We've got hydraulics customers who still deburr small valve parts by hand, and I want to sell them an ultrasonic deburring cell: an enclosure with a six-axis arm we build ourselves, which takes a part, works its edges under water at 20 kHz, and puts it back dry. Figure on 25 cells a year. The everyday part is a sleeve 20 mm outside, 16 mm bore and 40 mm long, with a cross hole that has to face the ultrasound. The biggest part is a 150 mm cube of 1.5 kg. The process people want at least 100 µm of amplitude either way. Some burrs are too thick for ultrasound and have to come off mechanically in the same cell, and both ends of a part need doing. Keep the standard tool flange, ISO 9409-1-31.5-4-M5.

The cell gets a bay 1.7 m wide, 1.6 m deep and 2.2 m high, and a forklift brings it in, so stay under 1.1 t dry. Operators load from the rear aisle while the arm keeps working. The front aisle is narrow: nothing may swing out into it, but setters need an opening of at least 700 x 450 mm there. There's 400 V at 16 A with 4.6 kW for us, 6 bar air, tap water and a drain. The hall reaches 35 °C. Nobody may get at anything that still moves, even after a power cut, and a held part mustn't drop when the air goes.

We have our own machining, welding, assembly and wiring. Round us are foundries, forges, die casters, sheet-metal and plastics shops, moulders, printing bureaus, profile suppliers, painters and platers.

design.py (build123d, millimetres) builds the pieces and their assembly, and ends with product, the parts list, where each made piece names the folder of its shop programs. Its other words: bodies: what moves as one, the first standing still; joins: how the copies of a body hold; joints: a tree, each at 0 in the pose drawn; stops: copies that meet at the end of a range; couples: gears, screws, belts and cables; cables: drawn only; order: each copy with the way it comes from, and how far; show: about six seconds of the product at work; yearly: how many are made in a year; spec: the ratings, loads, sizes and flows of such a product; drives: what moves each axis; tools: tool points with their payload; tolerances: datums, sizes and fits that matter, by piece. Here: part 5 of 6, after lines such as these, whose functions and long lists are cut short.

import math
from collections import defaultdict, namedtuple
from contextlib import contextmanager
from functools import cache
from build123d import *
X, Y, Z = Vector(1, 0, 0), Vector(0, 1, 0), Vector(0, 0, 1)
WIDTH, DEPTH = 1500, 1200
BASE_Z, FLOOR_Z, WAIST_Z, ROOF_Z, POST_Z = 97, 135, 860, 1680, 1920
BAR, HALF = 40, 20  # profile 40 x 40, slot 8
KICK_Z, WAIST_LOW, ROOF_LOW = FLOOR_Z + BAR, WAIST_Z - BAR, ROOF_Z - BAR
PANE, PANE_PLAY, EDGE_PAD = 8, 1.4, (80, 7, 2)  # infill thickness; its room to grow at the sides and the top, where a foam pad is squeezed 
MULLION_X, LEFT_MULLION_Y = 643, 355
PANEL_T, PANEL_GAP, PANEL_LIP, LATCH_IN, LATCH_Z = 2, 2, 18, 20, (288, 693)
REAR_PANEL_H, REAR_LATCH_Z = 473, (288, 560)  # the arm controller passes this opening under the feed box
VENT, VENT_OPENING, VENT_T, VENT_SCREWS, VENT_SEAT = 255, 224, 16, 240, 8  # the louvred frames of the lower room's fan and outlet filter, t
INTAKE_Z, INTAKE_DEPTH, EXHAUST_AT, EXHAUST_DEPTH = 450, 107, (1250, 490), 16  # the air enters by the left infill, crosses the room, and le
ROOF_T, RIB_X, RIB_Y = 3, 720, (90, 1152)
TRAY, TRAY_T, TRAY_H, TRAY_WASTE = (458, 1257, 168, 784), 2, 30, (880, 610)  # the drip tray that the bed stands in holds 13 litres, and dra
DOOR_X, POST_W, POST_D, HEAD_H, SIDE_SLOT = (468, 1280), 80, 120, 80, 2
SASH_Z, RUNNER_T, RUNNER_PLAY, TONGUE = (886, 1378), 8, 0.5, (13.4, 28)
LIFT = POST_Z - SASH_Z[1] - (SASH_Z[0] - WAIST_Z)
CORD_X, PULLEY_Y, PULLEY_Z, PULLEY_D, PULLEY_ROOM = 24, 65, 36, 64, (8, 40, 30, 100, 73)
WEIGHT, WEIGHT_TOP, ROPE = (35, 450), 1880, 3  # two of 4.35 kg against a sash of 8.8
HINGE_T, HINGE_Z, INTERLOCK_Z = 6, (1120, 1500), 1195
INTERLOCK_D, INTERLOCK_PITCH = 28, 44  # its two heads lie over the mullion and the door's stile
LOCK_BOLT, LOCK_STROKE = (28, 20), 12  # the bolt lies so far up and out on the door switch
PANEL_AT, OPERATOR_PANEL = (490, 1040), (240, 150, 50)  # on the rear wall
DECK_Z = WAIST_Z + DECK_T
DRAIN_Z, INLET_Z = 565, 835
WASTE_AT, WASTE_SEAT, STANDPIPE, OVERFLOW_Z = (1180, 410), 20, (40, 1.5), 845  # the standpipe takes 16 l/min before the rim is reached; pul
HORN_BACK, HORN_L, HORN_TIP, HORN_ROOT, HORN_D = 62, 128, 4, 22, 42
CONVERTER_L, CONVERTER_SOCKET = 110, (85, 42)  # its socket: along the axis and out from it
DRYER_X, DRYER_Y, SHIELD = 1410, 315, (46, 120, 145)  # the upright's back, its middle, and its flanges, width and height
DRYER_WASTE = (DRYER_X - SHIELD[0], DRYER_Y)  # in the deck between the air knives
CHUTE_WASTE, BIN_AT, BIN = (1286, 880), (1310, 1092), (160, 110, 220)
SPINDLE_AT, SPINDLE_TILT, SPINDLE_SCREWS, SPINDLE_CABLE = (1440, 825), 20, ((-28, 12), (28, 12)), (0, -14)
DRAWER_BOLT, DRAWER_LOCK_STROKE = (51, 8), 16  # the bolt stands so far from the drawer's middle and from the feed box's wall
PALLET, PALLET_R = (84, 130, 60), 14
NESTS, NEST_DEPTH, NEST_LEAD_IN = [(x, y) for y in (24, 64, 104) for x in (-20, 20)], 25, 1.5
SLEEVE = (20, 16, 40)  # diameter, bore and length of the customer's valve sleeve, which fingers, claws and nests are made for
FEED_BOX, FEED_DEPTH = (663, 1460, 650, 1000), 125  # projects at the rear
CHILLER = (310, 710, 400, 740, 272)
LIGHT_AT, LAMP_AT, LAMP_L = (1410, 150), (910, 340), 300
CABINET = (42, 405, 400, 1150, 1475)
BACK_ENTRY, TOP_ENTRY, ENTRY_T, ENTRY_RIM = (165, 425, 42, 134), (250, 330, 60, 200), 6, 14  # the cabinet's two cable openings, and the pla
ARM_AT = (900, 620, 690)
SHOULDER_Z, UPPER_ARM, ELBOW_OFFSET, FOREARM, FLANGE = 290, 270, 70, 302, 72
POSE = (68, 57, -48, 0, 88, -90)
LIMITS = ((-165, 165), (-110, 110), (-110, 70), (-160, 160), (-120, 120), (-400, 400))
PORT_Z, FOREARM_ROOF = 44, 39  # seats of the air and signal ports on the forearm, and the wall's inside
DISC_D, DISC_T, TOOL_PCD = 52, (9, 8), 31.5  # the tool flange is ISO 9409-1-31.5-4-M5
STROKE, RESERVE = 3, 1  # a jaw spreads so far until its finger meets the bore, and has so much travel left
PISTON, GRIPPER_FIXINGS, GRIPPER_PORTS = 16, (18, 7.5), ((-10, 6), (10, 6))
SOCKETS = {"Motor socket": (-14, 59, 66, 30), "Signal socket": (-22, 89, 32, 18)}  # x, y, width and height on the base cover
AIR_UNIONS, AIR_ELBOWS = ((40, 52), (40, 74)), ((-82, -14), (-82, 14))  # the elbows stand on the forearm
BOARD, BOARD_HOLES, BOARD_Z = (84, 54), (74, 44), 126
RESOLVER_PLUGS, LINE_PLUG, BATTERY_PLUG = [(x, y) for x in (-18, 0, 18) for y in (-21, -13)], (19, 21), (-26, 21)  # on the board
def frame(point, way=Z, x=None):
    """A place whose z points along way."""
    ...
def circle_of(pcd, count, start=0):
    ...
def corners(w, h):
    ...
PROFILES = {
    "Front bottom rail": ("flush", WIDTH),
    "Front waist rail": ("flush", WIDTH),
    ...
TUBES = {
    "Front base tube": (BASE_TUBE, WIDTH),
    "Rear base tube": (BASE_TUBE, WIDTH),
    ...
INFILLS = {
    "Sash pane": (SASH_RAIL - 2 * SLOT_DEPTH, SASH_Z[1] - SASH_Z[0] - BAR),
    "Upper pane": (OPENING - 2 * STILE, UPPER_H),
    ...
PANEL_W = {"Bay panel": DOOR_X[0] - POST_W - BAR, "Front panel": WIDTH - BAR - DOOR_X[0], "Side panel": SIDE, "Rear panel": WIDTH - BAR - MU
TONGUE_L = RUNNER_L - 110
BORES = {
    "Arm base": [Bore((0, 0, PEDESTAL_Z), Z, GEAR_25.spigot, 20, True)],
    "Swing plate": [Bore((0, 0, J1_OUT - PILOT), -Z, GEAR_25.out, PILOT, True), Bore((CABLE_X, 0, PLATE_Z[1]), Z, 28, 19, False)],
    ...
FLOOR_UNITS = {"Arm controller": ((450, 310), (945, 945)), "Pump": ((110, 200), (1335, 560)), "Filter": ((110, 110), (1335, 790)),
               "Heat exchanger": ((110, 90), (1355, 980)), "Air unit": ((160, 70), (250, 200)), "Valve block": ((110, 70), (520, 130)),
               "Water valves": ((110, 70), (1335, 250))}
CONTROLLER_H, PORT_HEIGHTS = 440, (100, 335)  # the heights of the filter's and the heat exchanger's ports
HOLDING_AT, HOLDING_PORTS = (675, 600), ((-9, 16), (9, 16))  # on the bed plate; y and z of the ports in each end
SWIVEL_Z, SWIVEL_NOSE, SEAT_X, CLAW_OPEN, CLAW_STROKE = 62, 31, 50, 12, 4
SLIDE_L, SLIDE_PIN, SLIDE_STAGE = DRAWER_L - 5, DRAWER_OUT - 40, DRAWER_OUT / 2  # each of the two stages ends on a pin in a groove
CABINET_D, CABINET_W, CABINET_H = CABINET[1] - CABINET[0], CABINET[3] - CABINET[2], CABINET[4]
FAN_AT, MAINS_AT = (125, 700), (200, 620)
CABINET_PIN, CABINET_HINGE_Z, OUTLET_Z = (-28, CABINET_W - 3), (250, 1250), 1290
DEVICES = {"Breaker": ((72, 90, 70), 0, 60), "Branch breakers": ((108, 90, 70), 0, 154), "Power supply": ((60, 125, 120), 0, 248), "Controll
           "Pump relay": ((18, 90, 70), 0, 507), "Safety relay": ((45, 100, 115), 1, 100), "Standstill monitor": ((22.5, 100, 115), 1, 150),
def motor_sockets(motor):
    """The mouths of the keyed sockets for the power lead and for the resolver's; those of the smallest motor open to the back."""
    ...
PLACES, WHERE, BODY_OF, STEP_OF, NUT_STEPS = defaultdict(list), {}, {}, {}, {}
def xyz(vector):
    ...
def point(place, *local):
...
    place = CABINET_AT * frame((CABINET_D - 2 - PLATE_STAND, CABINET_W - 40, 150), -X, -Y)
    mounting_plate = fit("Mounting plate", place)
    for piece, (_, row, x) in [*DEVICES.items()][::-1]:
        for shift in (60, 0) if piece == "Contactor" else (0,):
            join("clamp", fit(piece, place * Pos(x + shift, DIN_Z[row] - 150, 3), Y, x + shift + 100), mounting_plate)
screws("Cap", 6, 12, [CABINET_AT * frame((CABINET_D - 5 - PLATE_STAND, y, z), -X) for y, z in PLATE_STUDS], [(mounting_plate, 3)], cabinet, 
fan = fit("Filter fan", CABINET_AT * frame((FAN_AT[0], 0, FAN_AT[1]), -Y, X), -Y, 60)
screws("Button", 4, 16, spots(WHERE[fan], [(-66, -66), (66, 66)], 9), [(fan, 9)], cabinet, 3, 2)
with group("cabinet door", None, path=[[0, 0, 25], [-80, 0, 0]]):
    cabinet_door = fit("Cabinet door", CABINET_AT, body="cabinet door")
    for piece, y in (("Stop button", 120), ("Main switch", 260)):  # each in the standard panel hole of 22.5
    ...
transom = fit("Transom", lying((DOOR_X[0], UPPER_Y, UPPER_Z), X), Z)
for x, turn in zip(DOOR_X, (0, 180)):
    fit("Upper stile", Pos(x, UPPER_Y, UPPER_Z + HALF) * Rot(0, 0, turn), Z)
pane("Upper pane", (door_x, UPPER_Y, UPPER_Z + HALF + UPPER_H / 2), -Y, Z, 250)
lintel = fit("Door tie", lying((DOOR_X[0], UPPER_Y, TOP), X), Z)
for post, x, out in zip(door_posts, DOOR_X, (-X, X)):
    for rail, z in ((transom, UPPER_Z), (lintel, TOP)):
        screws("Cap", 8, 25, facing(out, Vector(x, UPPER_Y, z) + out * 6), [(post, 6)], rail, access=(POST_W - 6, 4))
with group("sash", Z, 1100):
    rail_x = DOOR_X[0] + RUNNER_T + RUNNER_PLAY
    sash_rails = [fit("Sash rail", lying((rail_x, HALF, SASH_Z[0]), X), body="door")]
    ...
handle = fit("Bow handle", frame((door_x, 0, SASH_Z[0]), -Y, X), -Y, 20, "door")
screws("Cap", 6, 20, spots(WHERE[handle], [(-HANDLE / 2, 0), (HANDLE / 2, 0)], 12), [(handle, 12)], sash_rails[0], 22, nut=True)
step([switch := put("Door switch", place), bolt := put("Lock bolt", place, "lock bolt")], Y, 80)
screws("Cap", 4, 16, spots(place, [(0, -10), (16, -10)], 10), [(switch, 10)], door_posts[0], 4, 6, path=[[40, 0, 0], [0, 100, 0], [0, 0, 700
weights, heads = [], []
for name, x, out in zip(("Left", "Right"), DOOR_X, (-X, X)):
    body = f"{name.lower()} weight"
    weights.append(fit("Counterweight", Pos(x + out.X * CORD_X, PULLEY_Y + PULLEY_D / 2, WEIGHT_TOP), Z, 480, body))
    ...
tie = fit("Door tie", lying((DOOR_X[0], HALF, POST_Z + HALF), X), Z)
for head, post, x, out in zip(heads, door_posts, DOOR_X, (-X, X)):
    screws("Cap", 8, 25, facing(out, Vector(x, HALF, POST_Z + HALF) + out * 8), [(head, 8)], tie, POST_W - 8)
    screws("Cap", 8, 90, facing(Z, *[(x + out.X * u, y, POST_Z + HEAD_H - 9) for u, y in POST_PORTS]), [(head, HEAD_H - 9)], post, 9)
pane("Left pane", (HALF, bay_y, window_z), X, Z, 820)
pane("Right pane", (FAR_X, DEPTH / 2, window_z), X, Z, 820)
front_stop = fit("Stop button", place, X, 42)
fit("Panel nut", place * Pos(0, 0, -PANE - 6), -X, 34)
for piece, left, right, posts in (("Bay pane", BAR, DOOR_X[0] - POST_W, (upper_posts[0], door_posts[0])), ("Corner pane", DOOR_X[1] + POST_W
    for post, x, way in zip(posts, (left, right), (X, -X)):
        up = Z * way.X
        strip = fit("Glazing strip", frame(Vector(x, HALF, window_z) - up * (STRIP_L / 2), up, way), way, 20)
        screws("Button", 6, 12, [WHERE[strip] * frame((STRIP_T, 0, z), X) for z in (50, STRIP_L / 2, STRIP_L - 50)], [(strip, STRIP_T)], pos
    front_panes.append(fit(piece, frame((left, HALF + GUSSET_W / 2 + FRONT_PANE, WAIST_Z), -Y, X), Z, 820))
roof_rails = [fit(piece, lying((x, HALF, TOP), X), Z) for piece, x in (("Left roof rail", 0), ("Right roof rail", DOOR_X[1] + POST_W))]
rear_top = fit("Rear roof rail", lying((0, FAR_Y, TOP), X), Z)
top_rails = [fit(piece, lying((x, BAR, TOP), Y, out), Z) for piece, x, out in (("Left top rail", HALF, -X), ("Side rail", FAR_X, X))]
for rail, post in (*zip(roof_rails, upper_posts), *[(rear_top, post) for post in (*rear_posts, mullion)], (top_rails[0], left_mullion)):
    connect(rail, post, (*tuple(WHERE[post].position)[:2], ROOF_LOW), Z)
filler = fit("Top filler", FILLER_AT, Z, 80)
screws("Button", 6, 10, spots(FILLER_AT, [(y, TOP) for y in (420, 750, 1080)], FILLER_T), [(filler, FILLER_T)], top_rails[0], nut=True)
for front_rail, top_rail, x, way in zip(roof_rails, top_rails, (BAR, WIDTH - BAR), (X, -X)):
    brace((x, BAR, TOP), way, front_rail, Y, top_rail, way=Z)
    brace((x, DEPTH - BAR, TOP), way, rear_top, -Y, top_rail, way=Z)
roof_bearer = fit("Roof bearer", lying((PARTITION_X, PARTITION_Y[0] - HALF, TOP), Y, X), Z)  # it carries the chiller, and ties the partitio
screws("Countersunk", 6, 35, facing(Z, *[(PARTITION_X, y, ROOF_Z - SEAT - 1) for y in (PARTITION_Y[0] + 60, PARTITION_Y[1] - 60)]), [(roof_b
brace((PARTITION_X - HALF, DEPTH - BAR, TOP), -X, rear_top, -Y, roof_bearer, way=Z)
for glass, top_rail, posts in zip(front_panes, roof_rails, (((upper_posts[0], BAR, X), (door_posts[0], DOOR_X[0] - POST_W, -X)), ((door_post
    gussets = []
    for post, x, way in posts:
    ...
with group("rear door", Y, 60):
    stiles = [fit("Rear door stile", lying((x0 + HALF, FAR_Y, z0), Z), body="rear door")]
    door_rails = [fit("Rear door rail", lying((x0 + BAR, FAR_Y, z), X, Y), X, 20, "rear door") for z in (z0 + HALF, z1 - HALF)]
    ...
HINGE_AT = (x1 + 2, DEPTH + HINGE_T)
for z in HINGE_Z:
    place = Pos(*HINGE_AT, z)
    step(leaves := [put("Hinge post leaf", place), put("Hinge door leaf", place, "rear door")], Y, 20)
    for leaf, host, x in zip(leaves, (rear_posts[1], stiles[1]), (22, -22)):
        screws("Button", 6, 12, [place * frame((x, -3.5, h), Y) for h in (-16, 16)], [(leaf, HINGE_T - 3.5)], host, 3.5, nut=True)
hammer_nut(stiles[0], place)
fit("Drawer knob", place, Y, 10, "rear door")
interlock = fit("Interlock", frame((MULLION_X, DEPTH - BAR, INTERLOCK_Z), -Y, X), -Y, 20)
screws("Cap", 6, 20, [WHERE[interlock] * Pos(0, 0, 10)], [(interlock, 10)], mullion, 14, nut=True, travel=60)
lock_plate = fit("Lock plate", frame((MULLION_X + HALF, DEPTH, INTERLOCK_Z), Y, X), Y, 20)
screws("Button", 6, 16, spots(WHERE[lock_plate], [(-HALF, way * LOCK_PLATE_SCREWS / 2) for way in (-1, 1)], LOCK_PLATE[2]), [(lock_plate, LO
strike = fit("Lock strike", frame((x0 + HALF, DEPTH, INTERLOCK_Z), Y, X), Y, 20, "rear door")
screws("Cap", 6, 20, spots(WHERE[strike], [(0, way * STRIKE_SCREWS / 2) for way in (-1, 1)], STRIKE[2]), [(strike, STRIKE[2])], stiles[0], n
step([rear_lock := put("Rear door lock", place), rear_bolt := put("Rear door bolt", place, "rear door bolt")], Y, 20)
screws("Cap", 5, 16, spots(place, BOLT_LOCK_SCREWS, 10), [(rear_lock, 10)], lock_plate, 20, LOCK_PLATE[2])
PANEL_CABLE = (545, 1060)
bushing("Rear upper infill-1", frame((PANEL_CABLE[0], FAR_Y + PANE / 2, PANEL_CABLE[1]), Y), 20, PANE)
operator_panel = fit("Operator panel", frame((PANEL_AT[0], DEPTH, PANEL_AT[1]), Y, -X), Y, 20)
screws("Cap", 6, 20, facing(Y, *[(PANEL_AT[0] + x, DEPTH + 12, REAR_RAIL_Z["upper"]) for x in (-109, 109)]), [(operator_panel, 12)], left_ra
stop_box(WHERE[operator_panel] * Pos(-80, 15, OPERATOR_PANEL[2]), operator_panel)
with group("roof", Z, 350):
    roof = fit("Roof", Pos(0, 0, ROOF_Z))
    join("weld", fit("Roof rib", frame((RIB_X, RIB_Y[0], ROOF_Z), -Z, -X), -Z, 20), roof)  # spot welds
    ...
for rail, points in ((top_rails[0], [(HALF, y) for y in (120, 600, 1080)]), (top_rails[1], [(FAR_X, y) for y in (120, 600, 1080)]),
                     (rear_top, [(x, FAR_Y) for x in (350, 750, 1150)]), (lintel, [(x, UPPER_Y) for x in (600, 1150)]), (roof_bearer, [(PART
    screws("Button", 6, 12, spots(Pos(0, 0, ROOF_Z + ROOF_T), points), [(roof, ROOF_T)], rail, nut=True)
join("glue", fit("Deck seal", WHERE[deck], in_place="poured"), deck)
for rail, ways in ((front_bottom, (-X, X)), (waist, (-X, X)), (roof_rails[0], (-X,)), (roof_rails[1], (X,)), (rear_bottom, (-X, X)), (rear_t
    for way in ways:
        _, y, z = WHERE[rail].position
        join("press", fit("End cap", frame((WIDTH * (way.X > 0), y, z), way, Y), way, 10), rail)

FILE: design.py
for piece, start, out, posts, heights in (("Bay panel", (BAR, 0, KICK_Z), -Y, (lower_posts[0], lower_mullion), LATCH_Z), ("Front panel", (DOOR_X[0], 0, KICK_Z), -Y, (lower_mullion, lower_posts[1]), LATCH_Z),
                                          ("Side panel", (WIDTH, BAR, KICK_Z), X, (lower_posts[1], rear_posts[1]), LATCH_Z), ("Rear panel", (WIDTH - BAR, DEPTH, KICK_Z), Y, (rear_posts[1], mullion), REAR_LATCH_Z)):
    along, latches = Z.cross(out), []
    for post, edge, inward in zip(posts, (0, PANEL_W[piece]), (along, -along)):
        for z in heights:
            at = Vector(*start[:2], z) + along * edge
            place = frame(at - out * HALF, inward, out.cross(inward))
            latches.append((fit("Latch keeper", place, inward, 12, **twist_in(place)), at + inward * LATCH_IN, -inward, z))
            join("clamp", latches[-1][0], post)
    panel = fit(piece, frame(start, -out, Z), out, 30)
    for keeper, at, toward, z in latches:
        grip = fit("Latch grip" if z == heights[1] else "Latch plate", frame(at, out, toward), out, 10)
        join("glue", grip, panel)  # its ring keeps the loosened screw with the panel
        screws("Button", 8, 20, facing(out, at + out * 6), [(grip, 6), (panel, PANEL_T)], keeper)

# The fan blows filtered air into the lower room, and so also keeps the basin's mist out of it
intake = fit("Intake fan", frame((HALF - PANE / 2, bay_y, INTAKE_Z), -X, -Y), -X, INTAKE_DEPTH + 20)
screws("Button", 4, 16, spots(WHERE[intake], corners(VENT_SCREWS, VENT_SCREWS), VENT_SEAT), [(intake, VENT_SEAT)], "Left infill-1", VENT_T - VENT_SEAT, PANE)
outlet_filter = fit("Outlet filter", frame((EXHAUST_AT[0], DEPTH, EXHAUST_AT[1]), Y, -X), Y, EXHAUST_DEPTH + 20)
screws("Button", 4, 16, spots(WHERE[outlet_filter], corners(VENT_SCREWS, VENT_SCREWS), VENT_SEAT), [(outlet_filter, VENT_SEAT)], "Rear panel-1", VENT_T - VENT_SEAT, PANEL_T)


# ================================================================ Joints, drives and cables

AXIS_NAMES = ("base", "shoulder", "elbow", "forearm roll", "wrist bend", "flange")
AXIS_LINES = [(place.position, way_of(place, way)) for place, way in ((L1, Z), (L2, Y), (L3, Y), (L4, X), (L5, Y), (L6, X))]
# Ratio, rated and peak torque at the joint in N m, and speed in degrees a second
RATINGS = ((121, 58, 165, 250), (121, 58, 165, 250), (101, 24, 70, 250), (50, 5.6, 16, 320), (51, 5.4, 16, 320), (50, 3.3, 8.3, 420))


def hinge(name, on, moves, at, axis, **more):
    return {"name": name, "type": "hinge", "on": on, "moves": moves, "at": xyz(at), "axis": xyz(axis), **more}


def slide(name, on, moves, copy, axis, travel, **more):
    return {"name": name, "type": "slide", "on": on, "moves": moves, "at": xyz(WHERE[copy].position), "axis": xyz(axis), "range": travel, **more}


joints, couples, drives = [], [], []
for axis, (name, (at, way), (low, high), angle, (ratio, rated, peak, speed)) in enumerate(zip(AXIS_NAMES, AXIS_LINES, LIMITS, POSE, RATINGS), 1):
    parts, carrier = DRIVE[axis], LINKS[axis - 1]
    joints.append(hinge(name, carrier, LINKS[axis], at, way, range=[low - angle, high - angle]))
    joints.append(hinge(f"{name} input", carrier, f"input {axis}", WHERE[parts["Wave generator"]].position, way))
    couples.append({"follows": f"{name} input", "drive": name, "ratio": -ratio, "between": [parts["Wave generator"], parts["Flexspline"]], "unit": True})
    if "Belt" in parts:
        joints.append(hinge(f"{name} rotor", carrier, f"rotor {axis}", WHERE[parts["Rotor"]].position, way))
        couples.append({"follows": f"{name} rotor", "drive": f"{name} input", "between": [parts["Motor pulley"], parts["Input pulley"]], "belt": parts["Belt"]})
    drives.append({"joint": name, "by": [parts["Stator"], parts["Rotor"]], "rated": rated, "peak": peak, "speed": speed, "brake": True})
# Two jaws of 100 N hold 34 N by friction (0.17), more than twice the weight of the largest part; the holding valve keeps that grip through every stop
for jaw in jaws:
    name = BODY_OF[jaw]
    joints.append(slide(name, "flange", name, jaw, way_of(WHERE[jaw], X), [-STROKE, RESERVE]))  # the part stops the jaws at 0; only empty do they use their reserve
    drives.append({"joint": name, "by": [gripper, jaw], "rated": 100, "peak": 120, "speed": 60})  # 16 mm pistons at 5 to 6 bar
SWIVEL_AT, BURR_WAY = point(WHERE[turner], 0, 0, SWIVEL_Z), way_of(WHERE[spindle])
joints.append(hinge("swivel", "frame", "swivel", SWIVEL_AT, way_of(WHERE[turner], X), range=[0, 180]))
drives.append({"joint": "swivel", "by": [turner, turning_head], "rated": 0.4, "peak": 0.5, "speed": 360})  # two 10 mm pistons on a pinion of 5 mm radius
for claw in claws:
    joints.append(slide(BODY_OF[claw], "swivel", BODY_OF[claw], claw, way_of(WHERE[claw], -Y), [0, CLAW_STROKE]))
    drives.append({"joint": BODY_OF[claw], "by": [turning_head, claw], "rated": 35, "peak": 45, "speed": 60})  # 10 mm pistons
joints.append(hinge("burr", "frame", "burr", WHERE[burr].position, BURR_WAY))
drives.append({"joint": "burr", "by": [spindle, burr], "rated": 0.12, "peak": 0.24, "speed": 120000})  # 250 W at 20,000 rpm
joints.append(slide("door lock", "frame", "lock bolt", bolt, Y, [0, LOCK_STROKE]))
drives.append({"joint": "door lock", "by": [switch, bolt], "rated": 10, "peak": 15, "speed": 200})
joints.append(slide("door", "frame", "door", runners[0], Z, [0, LIFT], after={"door lock": LOCK_STROKE}))
for weight in weights:
    joints.append(slide(BODY_OF[weight], "frame", BODY_OF[weight], weight, Z, [-LIFT, 0]))
    couples.append({"follows": BODY_OF[weight], "drive": "door", "ratio": -1, "cable": True})
for k, (middle, rail, lock, drawer_bolt) in enumerate(zip(slides, rails, drawer_locks, drawer_bolts), 1):  # two stages, which together bring the whole pallet out of the feed box
    unlocked = {f"drawer lock {k}": DRAWER_LOCK_STROKE}
    joints.append(slide(f"drawer lock {k}", "frame", BODY_OF[drawer_bolt], drawer_bolt, -Z, [0, DRAWER_LOCK_STROKE]))
    drives.append({"joint": f"drawer lock {k}", "by": [lock, drawer_bolt], "rated": 10, "peak": 15, "speed": 200})
    joints += [slide(f"slide {k}", "frame", f"slide {k}", middle, Y, [0, SLIDE_STAGE], after=unlocked), slide(f"drawer {k}", f"slide {k}", f"drawer {k}", rail, Y, [0, SLIDE_STAGE], after=unlocked)]
joints.append(slide("rear door lock", "frame", "rear door bolt", rear_bolt, -X, [0, DRAWER_LOCK_STROKE]))
drives.append({"joint": "rear door lock", "by": [rear_lock, rear_bolt], "rated": 10, "peak": 15, "speed": 200})

joints.append(hinge("rear door", "frame", "rear door", (*HINGE_AT, HINGE_Z[0]), -Z, range=[0, 180], holds_by="hand", after={"rear door lock": DRAWER_LOCK_STROKE}))
joints.append(hinge("cabinet door", "frame", "cabinet door", point(CABINET_AT, *CABINET_PIN, CABINET_HINGE_Z[0]), -Z, range=[0, 154], holds_by="hand", lifts_off=True))
stops = [{"joint": "door", "at": 0, "between": [runners[0], waist]}, {"joint": "door", "at": LIFT, "between": [runners[0], tie]},
         {"joint": "rear door", "at": 0, "between": [armature, interlock]}, {"joint": "rear door", "at": 180, "between": leaves}]

cables = []
POWER, SIGNAL, AIR, EARTH, HOSE = "black rubber", "#8a8d90 plastic", "#1f6fe0 plastic", "#7fb81c plastic", "#2a2a2e rubber"


def on_body(corner):
    return corner if isinstance(corner[0] if isinstance(corner, tuple) else None, str) else ("frame", Vector(corner))


def bends(d, *way):
    """A cable or hose along the corners of its way, bent round each at three and a half diameters."""
    bodies, points = zip(*map(on_body, way))
    runs = [b - a for a, b in zip(points, points[1:])]
    through = [[bodies[0], xyz(points[0]), xyz(runs[0].normalized())]]
    for body, at, before, after in zip(bodies[1:], points[1:], runs, runs[1:]):
        cut = min(max(3.5 * d * math.tan(math.radians(before.get_angle(after)) / 2), 1), 0.49 * before.length, 0.49 * after.length)
        through += [[body, xyz(at + run.normalized() * cut * sign), xyz(run.normalized())] for run, sign in ((before, -1), (after, 1))]
    return through + [[bodies[-1], xyz(points[-1]), xyz(runs[-1].normalized())]]


def lead(d, finish, *way):
    cables.append({"d": d, "finish": finish, "through": bends(d, *way)})


COIL_R, COIL_Y, COIL_TURNS, COIL_PITCH = 13, 88, 12, 6


def coil(x, top):
    """A coiled hose beside the forearm; its metre of length lets the flange turn 400 degrees either way."""
    places = [L4 * Pos(x, COIL_Y, top - COIL_PITCH * k / 4) * Rot(0, 0, 90 * k) for k in range(4 * COIL_TURNS + 1)]
    return [["forearm", xyz(point(place, COIL_R, 0, 0)), xyz(way_of(place, Vector(0, 2 * math.pi * COIL_R, -COIL_PITCH).normalized()))] for place in places]


def link(k, *local):
    return LINKS[k], point((L0, L1, L2, L3, L4, L5, TOOL)[k], *local)


def strand(way, r, angle):
    """The way of one strand that lies at r from the middle of a harness."""
    runs = [(b[1] - a[1]).normalized() for a, b in zip(way, way[1:])]
    shift = point(frame((0, 0, 0), runs[0]) * Rot(0, 0, angle + HARNESS_TWIST), r, 0, 0)
    found = [(way[0][0], way[0][1] + shift)]
    for (body, at), before, after in zip(way[1:], runs, runs[1:] + runs[-1:]):
        mitre = (before + after).normalized()
        found.append((body, at + shift - before * (shift.dot(mitre) / before.dot(mitre))))
        shift -= mitre * (2 * shift.dot(mitre))
    return found


def in_ring(k, angle, z):
    x, y = circle_of(131, 1, angle)[0]
    return link(k, x, y, z)


def motor_plug(axis, k):
    """The mouth of a motor's power (0) or resolver (1) socket."""
    return LINKS[axis - 1], point(WHERE[DRIVE[axis]["Resolver"]] * motor_sockets(MOTORS[axis][1])[k], 0, 0, 0)


# The arm's harness: a rolling loop round the first reducer, then through the hollow journals, the cable tube and the wrist stub.
# Its leads are ETFE cores in braided sleeves: six of 0.5 mm2 to motors 1 to 3 and of 0.34 mm2 to the others, three screened pairs to each resolver,
POWER_D, RESOLVER_D, USER_D, HARNESS_TWIST = {1: 4.5, 2: 4.5, 3: 4.5, 4: 4, 5: 4, 6: 4}, 3.2, 3.6, 20
TO_SHOULDER = [link(0, -88, 12, 36), *[in_ring(0, a, 30) for a in (150, 125, 100, 75, 50)], in_ring(0, 28, 52), in_ring(1, -42, 98),
               *[in_ring(1, a, 120) for a in range(-20, 160, 25)], link(1, -65, 0, 148), link(1, -52, 0, 178), link(1, -45, 0, 202), link(1, -41.5, 0, 235)]
TO_BRIDGE = [link(1, -31, 24, SHOULDER_Z - 31), link(1, -19.5, 40, SHOULDER_Z - 20), link(1, -16, 58, SHOULDER_Z - 17), link(2, 0, 80, 12), link(2, 0, 76, 70), link(2, 0, 76, 105)]
TO_HOUSING = [link(2, 0, 76, UPPER_ARM), link(3, 0, 5, 0), link(3, -12, 0, 42)]
TO_FOREARM = [link(3, 5, 0, ELBOW_OFFSET), link(3, 45, 0, ELBOW_OFFSET), link(4, -140, 0, 0), link(4, -120, 0, 0), link(4, -113, 2, 18)]
HARNESS = TO_SHOULDER + TO_BRIDGE + TO_HOUSING + TO_FOREARM
# For each motor: how far its leads follow the harness, their places in it, and the last corners of the power lead, the resolver's, and the earth wire from the motor's plug to the link's lug
MOTOR_LEADS = {
    2: (TO_SHOULDER, (7.4, 30), (6.8, 78), [link(1, -25, 18, 244), link(1, -4.5, 33, 242)], [link(1, -20, 8, 242), link(1, 4.5, 30, 240)], [link(1, -7, 33, 238), link(1, -30, 29, 232), link(1, -50, 27, 218)]),
    3: (TO_SHOULDER + TO_BRIDGE, (7.2, 147), (6.6, 211), [link(2, -5, 74, 138), link(2, -5, 46, 138), link(2, -5, 42, 103), link(2, -4.5, 20, 103)],
        [link(2, 5, 74, 138), link(2, 5, 46, 138), link(2, 5, 42, 103), link(2, 4.5, 20, 103)], [link(2, -7, 20, 100), link(2, -9, 42, 100), link(2, -8, 46, 133), link(2, -6, 70, 133), link(2, 24, 70, 135)]),
    4: (TO_SHOULDER + TO_BRIDGE + TO_HOUSING, (7.2, 327), (6.8, 258), [link(3, 20, -8, 36), link(3, 59, -4.5, 32)], [link(3, 20, 8, 36), link(3, 59, 4.5, 32)], [link(3, 56, -4.5, 36), link(3, 52, 30, 36), link(3, 72, 34, 36)]),
    5: (HARNESS, (4.2, 110), (4.2, 55), [link(4, -106, 22, 28), link(4, -88.5, 23, 31)], [link(4, -108, 24, 24), link(4, -97.5, 23, 26)], [link(4, -86, 24, 27), link(4, -80, 41, 27), link(4, -76, 41, -16)]),
    6: (HARNESS, (4.2, 290), (4.2, 235), [link(4, -104, 28, 28), link(4, -84, 47, 20), link(4, -2, 47, 4), link(5, -2, 17, 4), link(5, -8, 14, 11), link(5, -34, 13, 13), link(5, -54, 13, 9), link(5, -54, -7.5, 4.5)],
        [link(4, -106, 28, 20), link(4, -88, 47, 10), link(4, -2, 47, -4), link(5, -2, 17, -4), link(5, -8, 14, -11), link(5, -34, 13, -13), link(5, -54, 13, -9), link(5, -54, -7.5, -4.5)], None),
}

# Supply rails
#   400 V 3~ 16 A: mains lead, main switch, breaker with residual current trip; it feeds the 24 V supply and the branch breakers
#   230 V, standing: the arm controller's logic (1 A) and the chiller (2.7 A)
#   230 V, through the pump relay and the pump's terminal: the pump (0.5 A); the controller holds the relay in
#   230 V, through two contactors in series: the arm's drives (4 A), two generators (4.5 A each, one at a time) and spindle drive (1.4 A)
#   48 V 6 A from the spindle drive: the spindle. The controller's line to the drive carries run, speed and fault; the standstill monitor reads the spindle's own voltage at the drive's output
#   24 V 10 A from the power supply, fused at the terminals: controller, operator panel, router, safety relay, standstill monitor, contactor and relay coils, four bolt locks and the interlock, air and water valves,
#   probes, sensors, lamp, stack light, the cabinet's fan and the lower room's intake fan; both fans run whenever the main switch is on
#   Earth: a core in each mains lead, and a wire each to cabinet, cabinet door, floor plate, frame and basin. In the arm it runs from the motor socket's earth pole
#   to the base's lug and to each motor's case, and from motors 2 to 5 on to a lug on the link that carries them; the sixth motor earths the tilt housing by its bare seat
#   Three stop buttons, door switch and interlock: two channels each to the safety relay. It opens the arm controller's stop input, so that the drives brake,
#   and half a second later drops both contactors and the air unit's dump valve; they stay off until reset and start are pressed on the operator panel
#   The locks of sash, rear door and drawers are held by springs, so they stay shut when the power fails. The safety relay releases them and the interlock's magnet
#   only when the contactors are off, the air is dumped and the standstill monitor says that the spindle stands
#   The rear door lock's two contacts lie in series with the interlock's two channels: the cell runs only with that door both shut and bolted. Its bolt is held back until the interlock sees the door shut
#   Drawer sensors and the drawer locks' contacts: two channels each to the safety relay. It enables the cell only with each drawer bolted at one of its ends, where a wall shuts the window,
#   and only when start is pressed; so one drawer, bolted out, is loaded while the arm works from the other, bolted in
#   The level probe blocks the generators and opens the fill valve
#   The pump relay drops when the level is low, when the drain valve opens, and when the leak sensor is wet, which also shuts the fill valve
#   Motors 1 to 6 (200 V, 1.6 A rated and 4.8 A peak at most) and their 24 V brakes: the arm controller's six drives and brake outputs, by 30 of the motor socket's 42 poles
#   Resolvers 1 to 6: the resolver board, whose 24 V and RS-422 line take 6 of the signal socket's 19 poles, and the user socket 10; on its battery it goes on counting turns
#   Air: air unit at 6 bar, valve block, then the gripper (two hoses through the holding valve and the arm; its valve keeps its place without power), swivel, claws and the two air knives
#   Waste water: the standpipe's overflow and the drip tray go to the drain, the dryer's waste into the tray, the chute into its bin
(_, MOTOR_Z, _, _), (_, SIGNAL_Z, _, _) = SOCKETS.values()
MOTOR_Y, SIGNAL_Y = (-x for x, *_ in SOCKETS.values())
CONTROLLER_SIDE = FLOOR_UNITS["Arm controller"][1][0] - FLOOR_UNITS["Arm controller"][0][0] / 2  # all its plugs are on its left, and are pulled before it is taken out
BOARD_PLUG = [link(0, -114.4, x, BOARD_Z + y) for x, y in RESOLVER_PLUGS]


def to_lug(axis, *way):
    lug = DRIVE[axis]["Earth lug"]
    lead(2, EARTH, *way, *[(BODY_OF[lug], point(WHERE[lug], 0, y, 3.2)) for y in (22, 12)])


lead(POWER_D[1], POWER, link(0, -114, -6, MOTOR_Z), link(0, -80, 4.5, MOTOR_Z), motor_plug(1, 0))
lead(RESOLVER_D, SIGNAL, BOARD_PLUG[0], link(0, -92, -18, BOARD_Z - 21), link(0, -80, -4.5, MOTOR_Z), motor_plug(1, 1))
to_lug(1, link(0, -114, -10, MOTOR_Z + 6), link(0, -80, -2, MOTOR_Z + 6))
for axis, (way, power, resolver, to_stator, to_resolver, to_earth) in MOTOR_LEADS.items():
    pin, (x, y) = link(0, -114, 8 * axis - 14, MOTOR_Z), RESOLVER_PLUGS[axis - 1]
    lead(POWER_D[axis], POWER, pin, link(0, -102, 8 * axis - 14, MOTOR_Z), *strand(way, *power), *to_stator, motor_plug(axis, 0))
    lead(RESOLVER_D, SIGNAL, BOARD_PLUG[axis - 1], link(0, -96, x, BOARD_Z + y), link(0, -96, 4 * axis - 16, 50), *strand(way, *resolver), *to_resolver, motor_plug(axis, 1))
    if to_earth:
        to_lug(axis, motor_plug(axis, 0), *to_earth)
lead(4, SIGNAL, link(0, -114, SIGNAL_Y + 4, SIGNAL_Z), link(0, -88, SIGNAL_Y + 4, SIGNAL_Z), link(0, -88, LINE_PLUG[0], BOARD_Z + LINE_PLUG[1]), link(0, -114.4, LINE_PLUG[0], BOARD_Z + LINE_PLUG[1]))
for finish, y in (("red plastic", -1), (POWER, 1)):
    plug = (BATTERY_PLUG[0] + y, BOARD_Z + BATTERY_PLUG[1])
    lead(1.5, finish, link(0, -105, y - 10, 22), link(0, -96, y - 10, 22), link(0, -84, y - 30, 60), link(0, -84, *plug), link(0, -114.4, *plug))
lead(USER_D, SIGNAL, link(0, -114, SIGNAL_Y - 4, SIGNAL_Z), link(0, -100, SIGNAL_Y - 4, SIGNAL_Z), link(0, -100, 8, 46), *strand(HARNESS, 0, 0), link(4, -100, 0, 28), link(4, -100, 0, 40))
for k, ((across_cover, z), (port_x, y), (grip_x, grip_z), angle) in enumerate(zip(AIR_UNIONS, AIR_ELBOWS, GRIPPER_PORTS, (0, 180))):
    lead(4, AIR, link(0, -112, -across_cover, z), link(0, -92, -across_cover, z), link(0, -100, -10, 38), *strand(HARNESS, 4.2, angle), link(4, -108, y, FOREARM_ROOF - 7), link(4, port_x - 11, y, FOREARM_ROOF - 7))
    x, top, grip_z = -100 - 32 * k, PORT_Z + 56 - 6 * k, sum(DISC_T) + grip_z
    through = bends(4, link(4, port_x, y, PORT_Z + 14), link(4, port_x, y, top), link(4, x + COIL_R, COIL_Y - 34, top), link(4, x + COIL_R, COIL_Y - 14, top - 4)) + coil(x, top - 8)
    through += bends(4, link(4, x + COIL_R, COIL_Y + 14, -4), link(4, x + COIL_R, COIL_Y + 14, -60), link(6, grip_x, 80, grip_z), link(6, grip_x, 28, grip_z))
    cables.append({"d": 4, "finish": AIR, "through": through})
    inlet, outlet = (point(WHERE[holding_valve], x, *HOLDING_PORTS[k]) for x in (-25, 25))
    lead(4, AIR, (550 - 20 * k, 165, 185), (550 - 20 * k, 300, 178), (600 - 10 * k, inlet.Y, 178), (600 - 10 * k, inlet.Y, inlet.Z), inlet)
    lead(4, AIR, outlet, (760 - 10 * k, outlet.Y, outlet.Z), (760 - 10 * k, 750, 640 + 20 * k), (860, 820 + 20 * k, 640 + 20 * k), (860, 820 + 20 * k, ARM_AT[2] + z), link(0, -138, -across_cover, z))
for d, finish, x, y, socket_y, socket_z in ((16, POWER, 600, 900, MOTOR_Y, MOTOR_Z), (10, SIGNAL, 640, 960, SIGNAL_Y, SIGNAL_Z)):
    _, end = link(0, -152, socket_y, socket_z)
    lead(d, finish, (CONTROLLER_SIDE, y, 480), (x, y, 480), (x, y, end.Z), (end.X, y, end.Z), end)

# The door's ropes
for runner, weight, x, out in zip(runners, weights, DOOR_X, (-1, 1)):
    x, z, r, eye = x + out * CORD_X, POST_Z + PULLEY_Z, PULLEY_D / 2, sum(SASH_Z) / 2 - TONGUE_L / 2 + 20
    cables.append({"d": ROPE, "finish": "stainless steel", "through": [
        ["door", (x - 3 * out, HALF - 2.4, eye), (0, 1, 0)], ["door", (x - 3 * out, HALF + 6, eye), (0, 1, 0)], ["door", (x - 2 * out, PULLEY_Y - r + 2, eye + 12), (0, 0, 1)],
        ["frame", (x, PULLEY_Y - r, z), (0, 0, 1)], ["frame", (x, PULLEY_Y, z + r), (0, 1, 0)],
        ["frame", (x, PULLEY_Y + r, z), (0, 0, -1)], [BODY_OF[weight], (x, PULLEY_Y + r, WEIGHT_TOP + 24), (0, 0, -1)]]})


def terminal(piece, up, along=0, number=1):
    """A clamp on the top (1) or bottom (-1) of a device in the cabinet."""
    return point(WHERE[f"{piece}-{number}"], along, up * DEVICES[piece][0][1] / 2, 25)


def wire(d, finish, a, b, z):
    lead(d, finish, a, (a.X, a.Y, z), (b.X, b.Y, z), b)


def from_below(d, finish, k, *way):
    """From the terminals down and out through the plate in the cabinet's back."""
    start, z = terminal("Terminals", -1, 10 * k - 125), 184 + 3.4 * k
    hole(entries[0], "drill", frame((CABINET[1] - 2, start.Y, z), X), d, ENTRY_T)
    lead(d, finish, start, (start.X, start.Y, z), (460 + 3 * k, start.Y, z), *[(*p, z) if len(p) == 2 else p for p in map(tuple, way)])


def from_above(d, finish, k, end, *way):
    """From a device up through the plate in the cabinet's top."""
    x, y = 302 + 12 * k, 475 + 22 * k
    hole(entries[1], "drill", Pos(x, y, FLOOR_Z + CABINET_H + ENTRY_T), d, ENTRY_T)
    lead(d, finish, end, (end.X, end.Y, 1075 + 8 * k), (x, y, 1075 + 8 * k), (x, y, 1650), *way)


# In the cabinet
mains = point(CABINET_AT, *MAINS_AT, 0)
lead(13, POWER, (mains.X, DEPTH + FEED_DEPTH, 7), (mains.X, mains.Y, 7), (mains.X, mains.Y, 400), (110, 1090, 700), ("cabinet door", Vector(110, 1000, 1150)),
     ("cabinet door", Vector(125, 660, 1150)), ("cabinet door", Vector(125, 660, 1335)), ("cabinet door", Vector(60, 660, 1335)))
breaker = terminal("Breaker", 1)
lead(10, POWER, ("cabinet door", Vector(50, 668, 1335)), ("cabinet door", Vector(50, 760, 1335)), ("cabinet door", Vector(70, 1040, 1335)), (90, 1100, 1180), (170, 1110, 1180), (190, 1100, 1450), (breaker.X, breaker.Y, 1450), breaker)
relay = terminal("Safety relay", -1)
lead(5, SIGNAL, ("cabinet door", Vector(60, 520, 1335)), ("cabinet door", Vector(90, 520, 1335)), ("cabinet door", Vector(80, 560, 1090)), ("cabinet door", Vector(70, 1060, 880)), (relay.X, relay.Y, 880), relay)
lead(4, EARTH, ("cabinet door", Vector(24, 1080, 500)), ("cabinet door", Vector(70, 1080, 500)), (90, 1080, 330), (170, 1080, 330), (220, 1080, 420), (385, 1080, 420))
for d, finish, a, b, z in (
        (8, POWER, ("Breaker", 1, 25), ("Branch breakers", 1, -25), 1380), (8, POWER, ("Branch breakers", -1, -30), ("Contactor", 1, 0, 2), 1125), (8, POWER, ("Contactor", -1, 0, 2), ("Contactor", -1, 0, 1), 890),
        (8, POWER, ("Contactor", 1, 0, 1), ("Terminals", 1, -75), 1100), (8, POWER, ("Branch breakers", -1, 30), ("Terminals", 1, -55), 1115),
        (5, POWER, ("Terminals", 1, 125), ("Spindle drive", 1, -10), 1085), (5, POWER, ("Spindle drive", -1), ("Terminals", -1, 126), 890),
        (5, POWER, ("Breaker", -1, 15), ("Power supply", -1), 1180), (4, SIGNAL, ("Power supply", 1, -15), ("Controller", 1, -45), 1385), (4, SIGNAL, ("Power supply", 1, 15), ("Service router", 1, 10), 1400),
        (4, SIGNAL, ("Power supply", -1, 20), ("Safety relay", 1, -12), 1150), (4, SIGNAL, ("Power supply", -1, -20), ("Terminals", 1, -120), 1135), (5, SIGNAL, ("Controller", 1, 45), ("Service router", 1, -10), 1370),
        (4, SIGNAL, ("Safety relay", 1, 12), ("Contactor", 1, -15, 2), 1060), (4, SIGNAL, ("Safety relay", 1), ("Contactor", 1, -15, 1), 1085),
        (6, SIGNAL, ("Safety relay", -1, 14), ("Terminals", -1, -135), 860), (9, SIGNAL, ("Controller", -1), ("Terminals", 1, -25), 1160),
        (5, POWER, ("Branch breakers", 1, 35), ("Pump relay", 1, 4), 1425), (5, POWER, ("Pump relay", -1, 4), ("Terminals", 1, 100), 1170), (4, SIGNAL, ("Controller", -1, 55), ("Pump relay", -1, -4), 1195),
        (5, SIGNAL, ("Controller", -1, 35), ("Spindle drive", 1, 12), 1145), (4, SIGNAL, ("Spindle drive", -1, 15), ("Standstill monitor", -1, 5), 845),
        (4, SIGNAL, ("Standstill monitor", -1, -5), ("Safety relay", -1, 20), 905), (5, SIGNAL, ("Controller", -1, -40), ("Safety relay", 1, -19), 1205)):
    wire(d, finish, terminal(*a), terminal(*b), z)
start = terminal("Terminals", -1, 135)
lead(5, SIGNAL, start, (start.X, start.Y, 835), (167, 520, 835), (167, 445, 835))
start, stud = terminal("Terminals", -1, 120), point(CABINET_AT, 280, 200, 6.4)
lead(4, EARTH, start, (start.X, start.Y, 300), (stud.X, stud.Y, 200), stud)

# To the units under and on the deck
on_spindle = WHERE[spindle]
from_below(9, POWER, 0, (500, 850), (CONTROLLER_SIDE, 850))
from_below(6, SIGNAL, 1, (490, 890), (CONTROLLER_SIDE, 890))
from_below(8, POWER, 2, (480, 790, 400), (480, 790, 520))
from_below(7, POWER, 3, (560, 760), (1262, 760), (1262, 700, 210), (1335, 700, 210), (1335, 660, 210))
from_below(7, POWER, 4, (560, 752), (1232, 752), (1232, 752, 720), (*DECK_HOLES["spindle"], 720), (*DECK_HOLES["spindle"], 950), point(on_spindle, *SPINDLE_CABLE, -50), point(on_spindle, *SPINDLE_CABLE, 0))
from_below(8, POWER, 5, (480, 640, 400), (480, 640, 520))
from_below(5, SIGNAL, 6, (560, 325), (560, 325, 760), (655, 325, 760), (655, 325, INLET_Z - 7))
from_below(5, SIGNAL, 7, (575, 345), (575, 325, DRAIN_Z), (647, 325, DRAIN_Z))
from_below(5, SIGNAL, 8, DECK_HOLES["sensor"], (*DECK_HOLES["sensor"], 915), (467, 245, 915), point(WHERE[laser_sensor], 15, -40, -9))
from_below(7, SIGNAL, 9, (480, 260), (480, 230, 180), (480, 165, 180))
for k, sensor in enumerate(in_sensors):
    at = point(WHERE[sensor], 0, -15, 6)
    from_below(4, SIGNAL, 10 + k, (560, 764), (up := 822 + 156 * k, 764), (up, 764, 790), (at.X, 785, 825), (at.X, 785, at.Z), at)
from_below(5, SIGNAL, 12, (570, 100, 230), (1240, 100, 230), (1240, 250, 250), (1285, 250, 250))
for k, y in enumerate((665, 845)):
    from_below(4, SIGNAL, 13 + k, (500, y, 400), (500, y, 520))
for k, (lug, *way) in enumerate(((floor_earth, (540, 1120), (600, 1120)), (basin_earth, (580, 260), (580, 182, 600)), (frame_earth, (500, 380)))):
    from_below(4, EARTH, 15 + k, *way, point(lug, 0, 70, 3), point(lug, 0, 20, 3))
from_below(7, POWER, 18, (520, 930), (CONTROLLER_SIDE, 930))
for k, (sensor, lock, inward) in enumerate(zip(out_sensors, drawer_locks, INWARD)):
    x, y, z = point(WHERE[lock], 0, -90, 22)  # one cable serves the lock, and goes on to the sensor
    up, run = 580 - 15 * k, 735 - 10 * k
    from_below(6, SIGNAL, 19 + k, (up, 1150), (up, 1150, run), (x, 1150, run), (x, y, run), (x, y, z))
    start, (x, y, z) = point(WHERE[lock], 20 * inward, -60, 6), point(WHERE[sensor], 0, 0, 6) + X * (13 * inward)
    lead(4, SIGNAL, start, (x + 35 * inward, y, start.Z), (x + 35 * inward, y, z), (x, y, z))
from_below(9, POWER, 21, (PANEL_CABLE[0], 1140), (PANEL_CABLE[0], 1140, PANEL_CABLE[1]), (PANEL_CABLE[0], DEPTH, PANEL_CABLE[1]))
x, y, z = point(WHERE[rear_lock], 0, -90, 22)  # six cores of the operator panel's cable go on to the rear door's lock: its solenoid and its two contacts
lead(6, SIGNAL, (x - 50, y, PANEL_AT[1] + OPERATOR_PANEL[1] / 2), (x - 50, y, z), (x, y, z))
at = point(WHERE[leak_sensor], 0, 25, 6)
from_below(4, SIGNAL, 22, (600, 420), (1240, 420), (at.X, 425, 260), (at.X, 425, at.Z), at)
from_below(4, SIGNAL, 23, (530, 300), (300, 300), (300, 230))
at = point(WHERE[intake], 1 - VENT_OPENING / 2, -80, 20 - INTAKE_DEPTH)
from_below(4, SIGNAL, 24, (545, 345), (at.X, 345), (at.X, 345, at.Z), at)
front_plug, rear_plug = (point(WHERE[converter], CONVERTER_SOCKET[1], 0, CONVERTER_SOCKET[0]) for converter in converters[::-1])
lead(8, POWER, (510, 830, 520), (510, 830, 470), (540, 760, 470), (rear_plug.X, 760, 470), (rear_plug.X, 760, 620), (rear_plug.X, rear_plug.Y, 620), rear_plug)
lead(8, POWER, (510, 590, 520), (510, 590, 470), (510, front_plug.Y, 470), (front_plug.X, front_plug.Y, 470), front_plug)
from_above(5, SIGNAL, 0, terminal("Terminals", 1, 90), (302, 220, 1650), (440, 140, 1650), (440, 140, 1280), (474, 126, 1280), (474, 56, 1280), point(WHERE[switch], 0, -40, 6))
from_above(8, POWER, 1, terminal("Terminals", 1, 70), (CHILLER[0] + 20, 310, 1650), (CHILLER[0] + 20, 310, 1728), (CHILLER[0] + 20, CHILLER[2] + 22, 1728))
from_above(5, SIGNAL, 2, terminal("Terminals", 1, 50), (326, 240, 1650), (600, 170, 1645), (1110, 170, 1645), (1110, LAMP_AT[1], 1670), (LAMP_AT[0] + LAMP_L / 2, LAMP_AT[1], 1670))
from_above(5, SIGNAL, 3, terminal("Terminals", 1, 30), (338, 260, 1650), (610, 150, 1648), (*LIGHT_AT, 1648), (*LIGHT_AT, ROOF_Z + ROOF_T))
from_above(5, SIGNAL, 4, terminal("Terminals", 1, 10), (350, 340, 1650), (465, 340, 1650), (465, 1080, 1650), (MULLION_X, 1100, 1650), (MULLION_X, 1156, 1590), (MULLION_X, 1156, INTERLOCK_Z + INTERLOCK_D / 2))
lead(3, SIGNAL, *[point(WHERE[interlock], x, y, 18) for x, y in ((6, -12), (10, -92), (INTERLOCK_PITCH - 8, -92), (INTERLOCK_PITCH - 4, -13))])  # the loop between the interlock's two heads
x, y, z = point(WHERE[front_stop], 0, 0, -40)
from_above(5, SIGNAL, 5, terminal("Terminals", 1, -8), (362, 280, 1650), (620, 182, 1645), (1380, 182, 1645), (1468, y, 1600), (1468, y, z + 70), (x - 22, y, z + 50), (x - 22, y, z), (x, y, z))

# Air and water
lead(8, AIR, (AIR_ENTRY[0], DEPTH + FEED_DEPTH, 4), (*AIR_ENTRY, 4), (*AIR_ENTRY, 270), (175, 200, 270))
lead(8, AIR, (325, 200, 270), (400, 200, 270), (420, 130, 155), (470, 130, 155))
for k, (name, knife, hand) in enumerate(zip(("front dryer", "dryer"), knives, (-1, 1))):
    at, y = DECK_HOLES[name], 60 + 15 * k
    lead(6, AIR, (500 + 20 * k, 95, 185), (500 + 20 * k, y - 20, 185), (1400, y, 185), (1400, y, 700), (*at, 780), (*at, 915), *[point(WHERE[knife], hand * x, 50, 8) for x in (36, 12)])
lead(6, AIR, *[point(WHERE[knives[1]], 0, 50, z) for z in (16, 44)], *[point(WHERE[ball], 0, y, z) for y, z in ((-100, 40), (-85, 7), (-52, 7))])
for k, (name, x, z) in enumerate((("swivel", -12, -2.2), ("swivel", -12, 2.2), ("grip", 12, -2.2), ("grip", 12, 2.2))):
    at = (DECK_HOLES[name][0] + z, DECK_HOLES[name][1])
    lead(4, AIR, (540 + 8 * k, 95, 185), (540 + 8 * k, 64 + 5 * k, 175), (1415 + 5 * k, 90, 200), (1415 + 5 * k, at[1], 650), (*at, 720), (*at, 983 + z), point(WHERE[turner], x, -50, 18 + z))
for x, y in WATER_ENTRIES:  # tap water in, and the drain out
    lead(12, HOSE, (x, DEPTH + FEED_DEPTH, 6), (x, y, 6), (x, y, 210), (x, 200, 210))
lead(16, HOSE, (1253, 325, DRAIN_Z), (1335, 325, DRAIN_Z), (1335, 250, 420), (1335, 250, 270))
lead(16, HOSE, (1335, 300, 210), (1335, 435, 210))
low, high = (FLOOR_Z + z for z in PORT_HEIGHTS)
lead(16, HOSE, (1335, 485, 300), (1335, 485, high), (1335, 715, high))
lead(16, HOSE, (1335, 865, high), (1335, 920, high))
lead(32, HOSE, (*WASTE_AT, 490), (*WASTE_AT, 380), (*OVERFLOW_EXIT, 260), (*OVERFLOW_EXIT, 28), (WIDTH, OVERFLOW_EXIT[1], 28))
x, y, z = point(WHERE[tray_waste], 0, 0, -55)
cables.append({"d": 32, "finish": HOSE, "through": [["frame", (x, y, z), (0, 0, -1)], ["frame", (x + z - 16, y, 16), (1, 0, 0)], ["frame", (WATER_ENTRIES[0][0], y, 28), (1, 0, 0)], ["frame", (WIDTH, y, 28), (1, 0, 0)]]})

lead(32, HOSE, point(WHERE[dryer_waste], 0, 0, -45), (*DRYER_WASTE, 700), (1330, 410, 480), (1200, 520, 330), (1200, 520, FLOOR_Z + TRAY_H + 20))
lead(32, HOSE, (*CHUTE_WASTE, 715), (*CHUTE_WASTE, 600), (CHUTE_WASTE[0], BIN_AT[1], 480), (CHUTE_WASTE[0], BIN_AT[1], FLOOR_Z + BIN[2] + 5))
lead(16, HOSE, (1335, 920, low), (1335, 860, low), (1220, 860, low), (1220, 860, 680), (1340, 480, 680), (1340, 325, INLET_Z), (1253, 325, INLET_Z))
for k, x in enumerate((CHILLER[0] + 70, CHILLER[0] + 110)):
    last = [(1375, 1130, 700), (1375, 865, 700), (1375, 865, high), (1375, 920, high)] if k else [(1440, 1130, 675), (1440, 865, 675), (1440, 865, low + 85), (1375, 865, low), (1375, 920, low)]
    lead(12, HOSE, (x, CHILLER[2] - 25, 1728), (x, CHILLER[2] - 90, 1728), (x, CHILLER[2] - 90, 1610 + 16 * k), (490 + 30 * k, CHILLER[2] - 90, 1610 + 16 * k), (480 + 30 * k, 1130, 1665), (480 + 30 * k, 1130, last[0][2]), *last)


def reach_to(x, y, z, bend=90, roll=0, spin=0):
    dx, dy, up = x - ARM_AT[0], y - ARM_AT[1], z - ARM_AT[2] - SHOULDER_Z
    out, fore = math.hypot(dx, dy), math.hypot(FOREARM, ELBOW_OFFSET)
    span = math.hypot(out, up)
    shoulder = math.atan2(out, up) - math.acos((UPPER_ARM ** 2 + span ** 2 - fore ** 2) / (2 * UPPER_ARM * span))
    elbow = math.pi - math.acos((UPPER_ARM ** 2 + fore ** 2 - span ** 2) / (2 * UPPER_ARM * fore)) - math.atan2(FOREARM, ELBOW_OFFSET)
    shoulder, elbow = math.degrees(shoulder), math.degrees(elbow)
    angles = (math.degrees(math.atan2(dx, -dy)), shoulder, elbow, roll, bend - shoulder - elbow, spin)
    return {name: round(angle - start, 2) for name, angle, start in zip(AXIS_NAMES, angles, POSE)}


def at_horn(k, lift=0, spin=0):
    """The sleeve's cross hole stands on the horn's axis, 3 mm off its tip."""
    x, y, z = point(WHERE[f"Horn-{k}"], 0, 0, -HORN_L - 3 - SLEEVE[0] / 2)
    return reach_to(x, y, z + TOOL_L + lift, spin=spin)


def at_nest(lift):
    x, y, z = point(WHERE[pallet], *NESTS[5], PALLET[2] - NEST_DEPTH)
    return reach_to(x, y, z + TOOL_L + CROSS_HOLE + lift)


def at_dryer(away, lift=0):
    """The sleeve goes in at the shield's open side, between the air knives."""
    return reach_to(DRYER_X - SHIELD[0] - away, DRYER_Y, DECK_Z + SHIELD[2] / 2 + TOOL_L + lift, spin=-33)


def at_burr(gap):
    x, y, z = point(WHERE[burr], 0, 0, 192)
    return reach_to(x - SLEEVE[0] / 2 - gap, y, z + TOOL_L + gap, spin=-35)


TOOL_L = (TOOL_POINT - L5.position).length
CLAWS_SHUT, DRAWER_PULLED = {BODY_OF[claw]: CLAW_STROKE for claw in claws}, {"slide 1": SLIDE_STAGE, "drawer 1": SLIDE_STAGE}
SHOW = [{"move": move, "seconds": seconds} for move, seconds in (
    ({"drawer lock 1": DRAWER_LOCK_STROKE}, 0.1), (DRAWER_PULLED, 0.35), ({"drawer lock 1": 0}, 0.1),
    (reach_to(1260, 480, 1300), 0.25), (reach_to(1200, 825, 1300, spin=-35), 0.3), (at_burr(30), 0.2), (at_burr(2) | {"burr": 720}, 0.3), (reach_to(1200, 825, 1300), 0.2), (reach_to(1200, 420, 1300), 0.3),
    (at_horn(1, 160, -90), 0.3), (at_horn(1, 80, -90), 0.15), (at_horn(1, 0, -90) | CLAWS_SHUT, 0.15), (at_horn(1, 0, 270), 0.8), (at_horn(1, 80, 270), 0.15),
    (at_horn(2, 160, 180), 0.3), (at_horn(2, 80, 180), 0.15), (at_horn(2, 0, 90), 0.25), (at_horn(2, 80, 0), 0.25), (reach_to(880, 330, 1280, 45, 90) | {"swivel": 180}, 0.5),
    (at_dryer(90, 140), 0.4), (at_dryer(70, 10), 0.15), (at_dryer(4, 10), 0.2), (at_dryer(70, 10), 0.2), (at_dryer(90, 160), 0.15), (at_nest(220), 0.5), (at_nest(60), 0.2), (at_nest(28), 0.1), (at_nest(14), 0.05), (at_nest(1), 0.05),
    ({BODY_OF[jaw]: -STROKE for jaw in jaws}, 0.1), (at_nest(20), 0.1), (at_nest(120), 0.2), ({"door lock": LOCK_STROKE}, 0.1), ({"door": LIFT}, 0.5))]

# ================================================================ Materials and bought parts

STAINLESS, WHITE, RED, GREY = "stainless steel", "#e6e8ee paint", "#b5161b paint", "#b4b6b4 paint"
MADE = {
    ("aluminium 6063-T6", "anodised aluminium"): [*PROFILES, "Left door post", "Right door post", "Upper stile", "Glazing strip"],
    ("aluminium 6061-T6", "anodised aluminium"): ["Left pulley head", "Right pulley head", "Wrist stub", "Stop block", "Rest foot", "Rest post", "Sensor foot", "Sensor post", "Drawer rail", "Long drawer rail"],
    ("aluminium 6061-T6", WHITE): ["Tool disc"],
    ("aluminium 6061-T6", "black anodised aluminium"): ["Gripper disc"],
    ("mild steel S235", GREY): [*TUBES, "Floor plate", "Foot pad", "Bed sole", "Bed plate", "Arm plate"],
    ("mild steel S235", "zinc steel"): ["Counterweight", "Lock plate", "Lock strike"],
    ("steel DC01", RED): [*PANEL_W, "Feed box", "Feed box lid", "Rear door apron"],
    ("steel DC01", "#55555c paint"): ["Roof", "Roof rib"],
    ("aluminium 5052-H32", "anodised aluminium"): ["Upright filler", "Top filler"],
    ("stainless steel 304", "black paint"): ["Spindle bracket"],
    ("PC", "clear"): ["Bay pane", "Corner pane", "Drawer guard", *[piece for piece in INFILLS if "pane" in piece]],
    ("phenolic laminate", "#b5161b plastic"): ["Left infill", "Rear left infill"],
    ("phenolic laminate", "#2c2733 plastic"): ["Rear strip infill", "Rear upper infill"],
    ("phenolic laminate", "#403a4c plastic"): ["Partition wall"],
    ("stainless steel 304", STAINLESS): ["Deck", "Basin trough", "Basin back", "Basin end", "Horn collar", "Long horn collar", "Clamp ring", "Splash guard", "Guard angle", "Dryer shield", "Shield foot",
                                         "Chip chute", "Chute cheek", "Turner leg", "Drawer", "Finger", "Cable tube", "Drip cover", "Standpipe",
                                         "Drip tray", "Tray end", "Generator hood", "Drawer flag", "Floor flag"],
    ("titanium grade 5", "#6f7074 metal"): ["Horn"],  # Ti-6Al-4V, annealed bar, for which the horn is tuned
    ("silicone", "white rubber"): ["Node gasket"],
    ("acetal (POM)", "black plastic"): ["Sash runner", "Rope pulley"],
    ("acetal (POM)", "#f0ecdc plastic"): ["Horn guard"],
    ("acetal (POM)", "#1c3fb0 plastic"): ["Pallet"],
    ("aluminium A356", WHITE): [*BORES],
    ("aluminium 5052-H32", WHITE): ["Base cover"],
    ("PA12", WHITE): ["Wrist cover", "Housing cover", "Tilt cover"],
    ("FR4", "green plastic"): ["Resolver board"],
}
BLACK, DARK = "black plastic", "dark grey paint"
CHILLER_NAME, LIGHT_NAME, CABINET_NAME = "water chiller 230 V 600 W with pump, gauge and thermostat", "stack light 24 V 3 W, three colours", "switch cabinet 750 x 1475 x 385 with door and mounting plate"
SLIDE_NAME, HINGE_NAME, SPINDLE_NAME = "three-member telescopic slide 550 mm, full extension, with detents in and out", "profile hinge 8 80 x 60", "compliant deburring spindle with brushless motor 48 V 250 W, 20000 rpm"
GRIPPER_NAME, GUSSET_NAME = "sealed pneumatic parallel gripper, 16 mm pistons, 4 mm stroke a jaw, 6 bar", "angle bracket 8 80 x 80 with cap"
TURNER_NAME, STOP_NAME = "pneumatic rotary cylinder, 180 degrees, with parallel gripper, 10 mm pistons, 6 bar, with non-return valves", "emergency stop button in a box, two channels, 24 V"
LOCK_NAME = "coded safety door switch with guard locking, 1000 N, spring locked, solenoid 24 V 8 W, with hand release"
DRAWER_LOCK_NAME = "safety locking bolt 8 mm, stroke 16, 1000 N, spring locked, solenoid 24 V 8 W, with two contacts and hand release"
REAR_LOCK_NAME = "safety guard-locking bolt 8 mm, stroke 16, 1000 N, spring locked, solenoid 24 V 8 W, with two contacts and release by triangular key"
# What it is sold as, finish, grams
BOUGHT = {
    "Hammer nut": ("hammer nut slot 8 M6", "zinc steel", 4), "Angle bracket": ("angle bracket 8 40 x 40", "aluminium", 40),
    "Gusset": (GUSSET_NAME, "aluminium", 130), "Gusset cap": (GUSSET_NAME, BLACK, 10),
    "Latch keeper": ("panel keeper with thread M8, clip for slot 8", BLACK, 40), "Latch plate": ("escutcheon with retaining ring for captive screw M8", BLACK, 10), "Latch grip": ("escutcheon with grip and retaining ring for captive screw M8", BLACK, 20),
    "Levelling foot": ("levelling foot 80 M16", "zinc steel", 420), "Bow handle": ("bow handle 200", BLACK, 130),

    "Hinge post leaf": (HINGE_NAME, BLACK, 60), "Hinge door leaf": (HINGE_NAME, BLACK, 50), "Rope terminal": ("wire rope terminal M6", STAINLESS, 8),
    "Drawer knob": ("mushroom knob 25 M6", BLACK, 12), "Slide track": (SLIDE_NAME, STAINLESS, 1100), "Slide middle": (SLIDE_NAME, STAINLESS, 700), "Slide rail": (SLIDE_NAME, STAINLESS, 500),
    "Hose nipple": ("weld-in hose nipple 13, stainless 304", STAINLESS, 25), "Basin probe": ("level or temperature probe M12, 24 V", STAINLESS, 60),
    "Converter": ("sealed ultrasonic converter 20 kHz 1000 W, 11 um, with side socket", "aluminium", 900), "Generator": ("ultrasonic generator 20 kHz 230 V 1000 W", "#1a2a8c paint", 3500),
    "Arm controller": ("robot controller 230 V 1000 W with six servo drives, safe stop inputs, and separate supplies for logic and drives", DARK, 30000), "Pump": ("circulation pump 230 V 120 W, IP55", BLACK, 5500),
    "Filter": ("particle filter housing 10 inch on a stand", "#1c3fb0 plastic", 1800), "Heat exchanger": ("brazed plate heat exchanger", STAINLESS, 3200),
    "Air unit": ("air service unit 6 bar with lockable valve, 24 V dump valve and pressure switch", DARK, 1400), "Valve block": ("valve terminal 24 V 10 W, five valves", DARK, 700),
    "Turning unit": (TURNER_NAME, "aluminium", 560), "Turning head": (TURNER_NAME, "aluminium", 140), "Turning claw": (TURNER_NAME, "steel", 22),
    "Laser sensor": ("laser orientation sensor 24 V 1 W", BLACK, 90),
    "Air nozzle": ("air knife 120 mm", "aluminium", 110), "Ball nozzle": ("ball-jointed blow nozzle, 6 bar, for tube 6", "#1f6fe0 plastic", 30), "Door switch": (LOCK_NAME, BLACK, 280), "Lock bolt": (LOCK_NAME, STAINLESS, 16), "Door actuator": ("coded actuator", BLACK, 12),
    "Interlock": ("magnetic safety interlock 24 V 4 W, 200 N, with a permanent magnet that holds 30 N without current", BLACK, 140), "Armature": ("steel counterplate", "zinc steel", 22), "Drawer sensor": ("fail-safe inductive sensor 24 V, range 2 mm", BLACK, 30),
    "Rear door lock": (REAR_LOCK_NAME, BLACK, 260), "Rear door bolt": (REAR_LOCK_NAME, STAINLESS, 20),
    "Drawer lock": (DRAWER_LOCK_NAME, BLACK, 260), "Drawer bolt": (DRAWER_LOCK_NAME, STAINLESS, 20), "Deck seal": ("bead of silicone sealant", "#b4b6b4 rubber", 45),
    "Holding valve": ("double pilot-operated non-return valve with hand release, 6 bar, for tube 4", "aluminium", 90), "Cable gland": ("snap-in cable gland 20 for cable 7", "white plastic", 10),
    "Pump relay": ("installation relay 230 V 16 A, coil 24 V, rail clip", "white plastic", 110), "Standstill monitor": ("sensorless safe standstill monitor 24 V, rail clip", "#e8c010 plastic", 180),
    "Water valves": ("water manifold with hand shut-off, fill and drain valve 24 V 16 W, 10 l/min restrictor and backflow preventer", "brass", 1900), "Earth lug": ("ring terminal M6", "brass", 2),
    "Edge pad": ("self-adhesive foam pad 80 x 7 x 2", "black rubber", 0.2), "Probe seal": ("flat seal M12", "black rubber", 1), "Rope stop": ("stop sleeve for rope 3", "copper", 1), "Panel nut": ("ring nut M22 x 1", BLACK, 2),
    "Stop box": (STOP_NAME, "#e8c010 plastic", 90), "Stop knob": (STOP_NAME, "red plastic", 10),
    "Operator panel": ("operator panel 24 V 8 W with touch screen, start and reset buttons, mode key switch and pendant socket", DARK, 1600),
    "Leak sensor": ("floor leak sensor 24 V", BLACK, 30), "Chip bin": ("chip bin 3.5 l", "grey plastic", 260), "Waste": ("weld-in waste for standpipe 40 with O-ring and hose tail 25, stainless 304", STAINLESS, 150),
    "Back cable entry": ("membrane cable entry plate IP65 with strain relief, 25 cables", "grey plastic", 200), "Top cable entry": ("membrane cable entry plate IP65 with strain relief, 6 cables", "grey plastic", 110),
    "End cap": ("end cap 8 40 x 40", BLACK, 5), "Sash seal": ("sealing strip for slot 8", "black rubber", 110), "Glazing gasket": ("self-adhesive glazing gasket 6 x 5", "black rubber", 15),
    "Spindle drive": ("spindle drive 230 V to 48 V 300 W with run and speed inputs, rail clip", DARK, 600),
    "Branch breakers": ("six circuit breakers 230 V, 2 to 10 A, rail clip", "white plastic", 720),
    "Lamp": ("LED machine lamp 24 V 10 W", "white plastic", 300), "Spindle": (SPINDLE_NAME, "black paint", 2200), "Spindle nose": (SPINDLE_NAME, "steel", 150),
    "Chiller": (CHILLER_NAME, "#efe9ee paint", 7000), "Chiller core": (CHILLER_NAME, "#16131a paint", 19000), "Chiller gauge": (CHILLER_NAME, "white plastic", 100),
    "Chiller display": (CHILLER_NAME, "#39406a plastic", 100), "Light foot": (LIGHT_NAME, "#9a9aa0 plastic", 60), "Green lens": (LIGHT_NAME, "#10b050 plastic", 25),
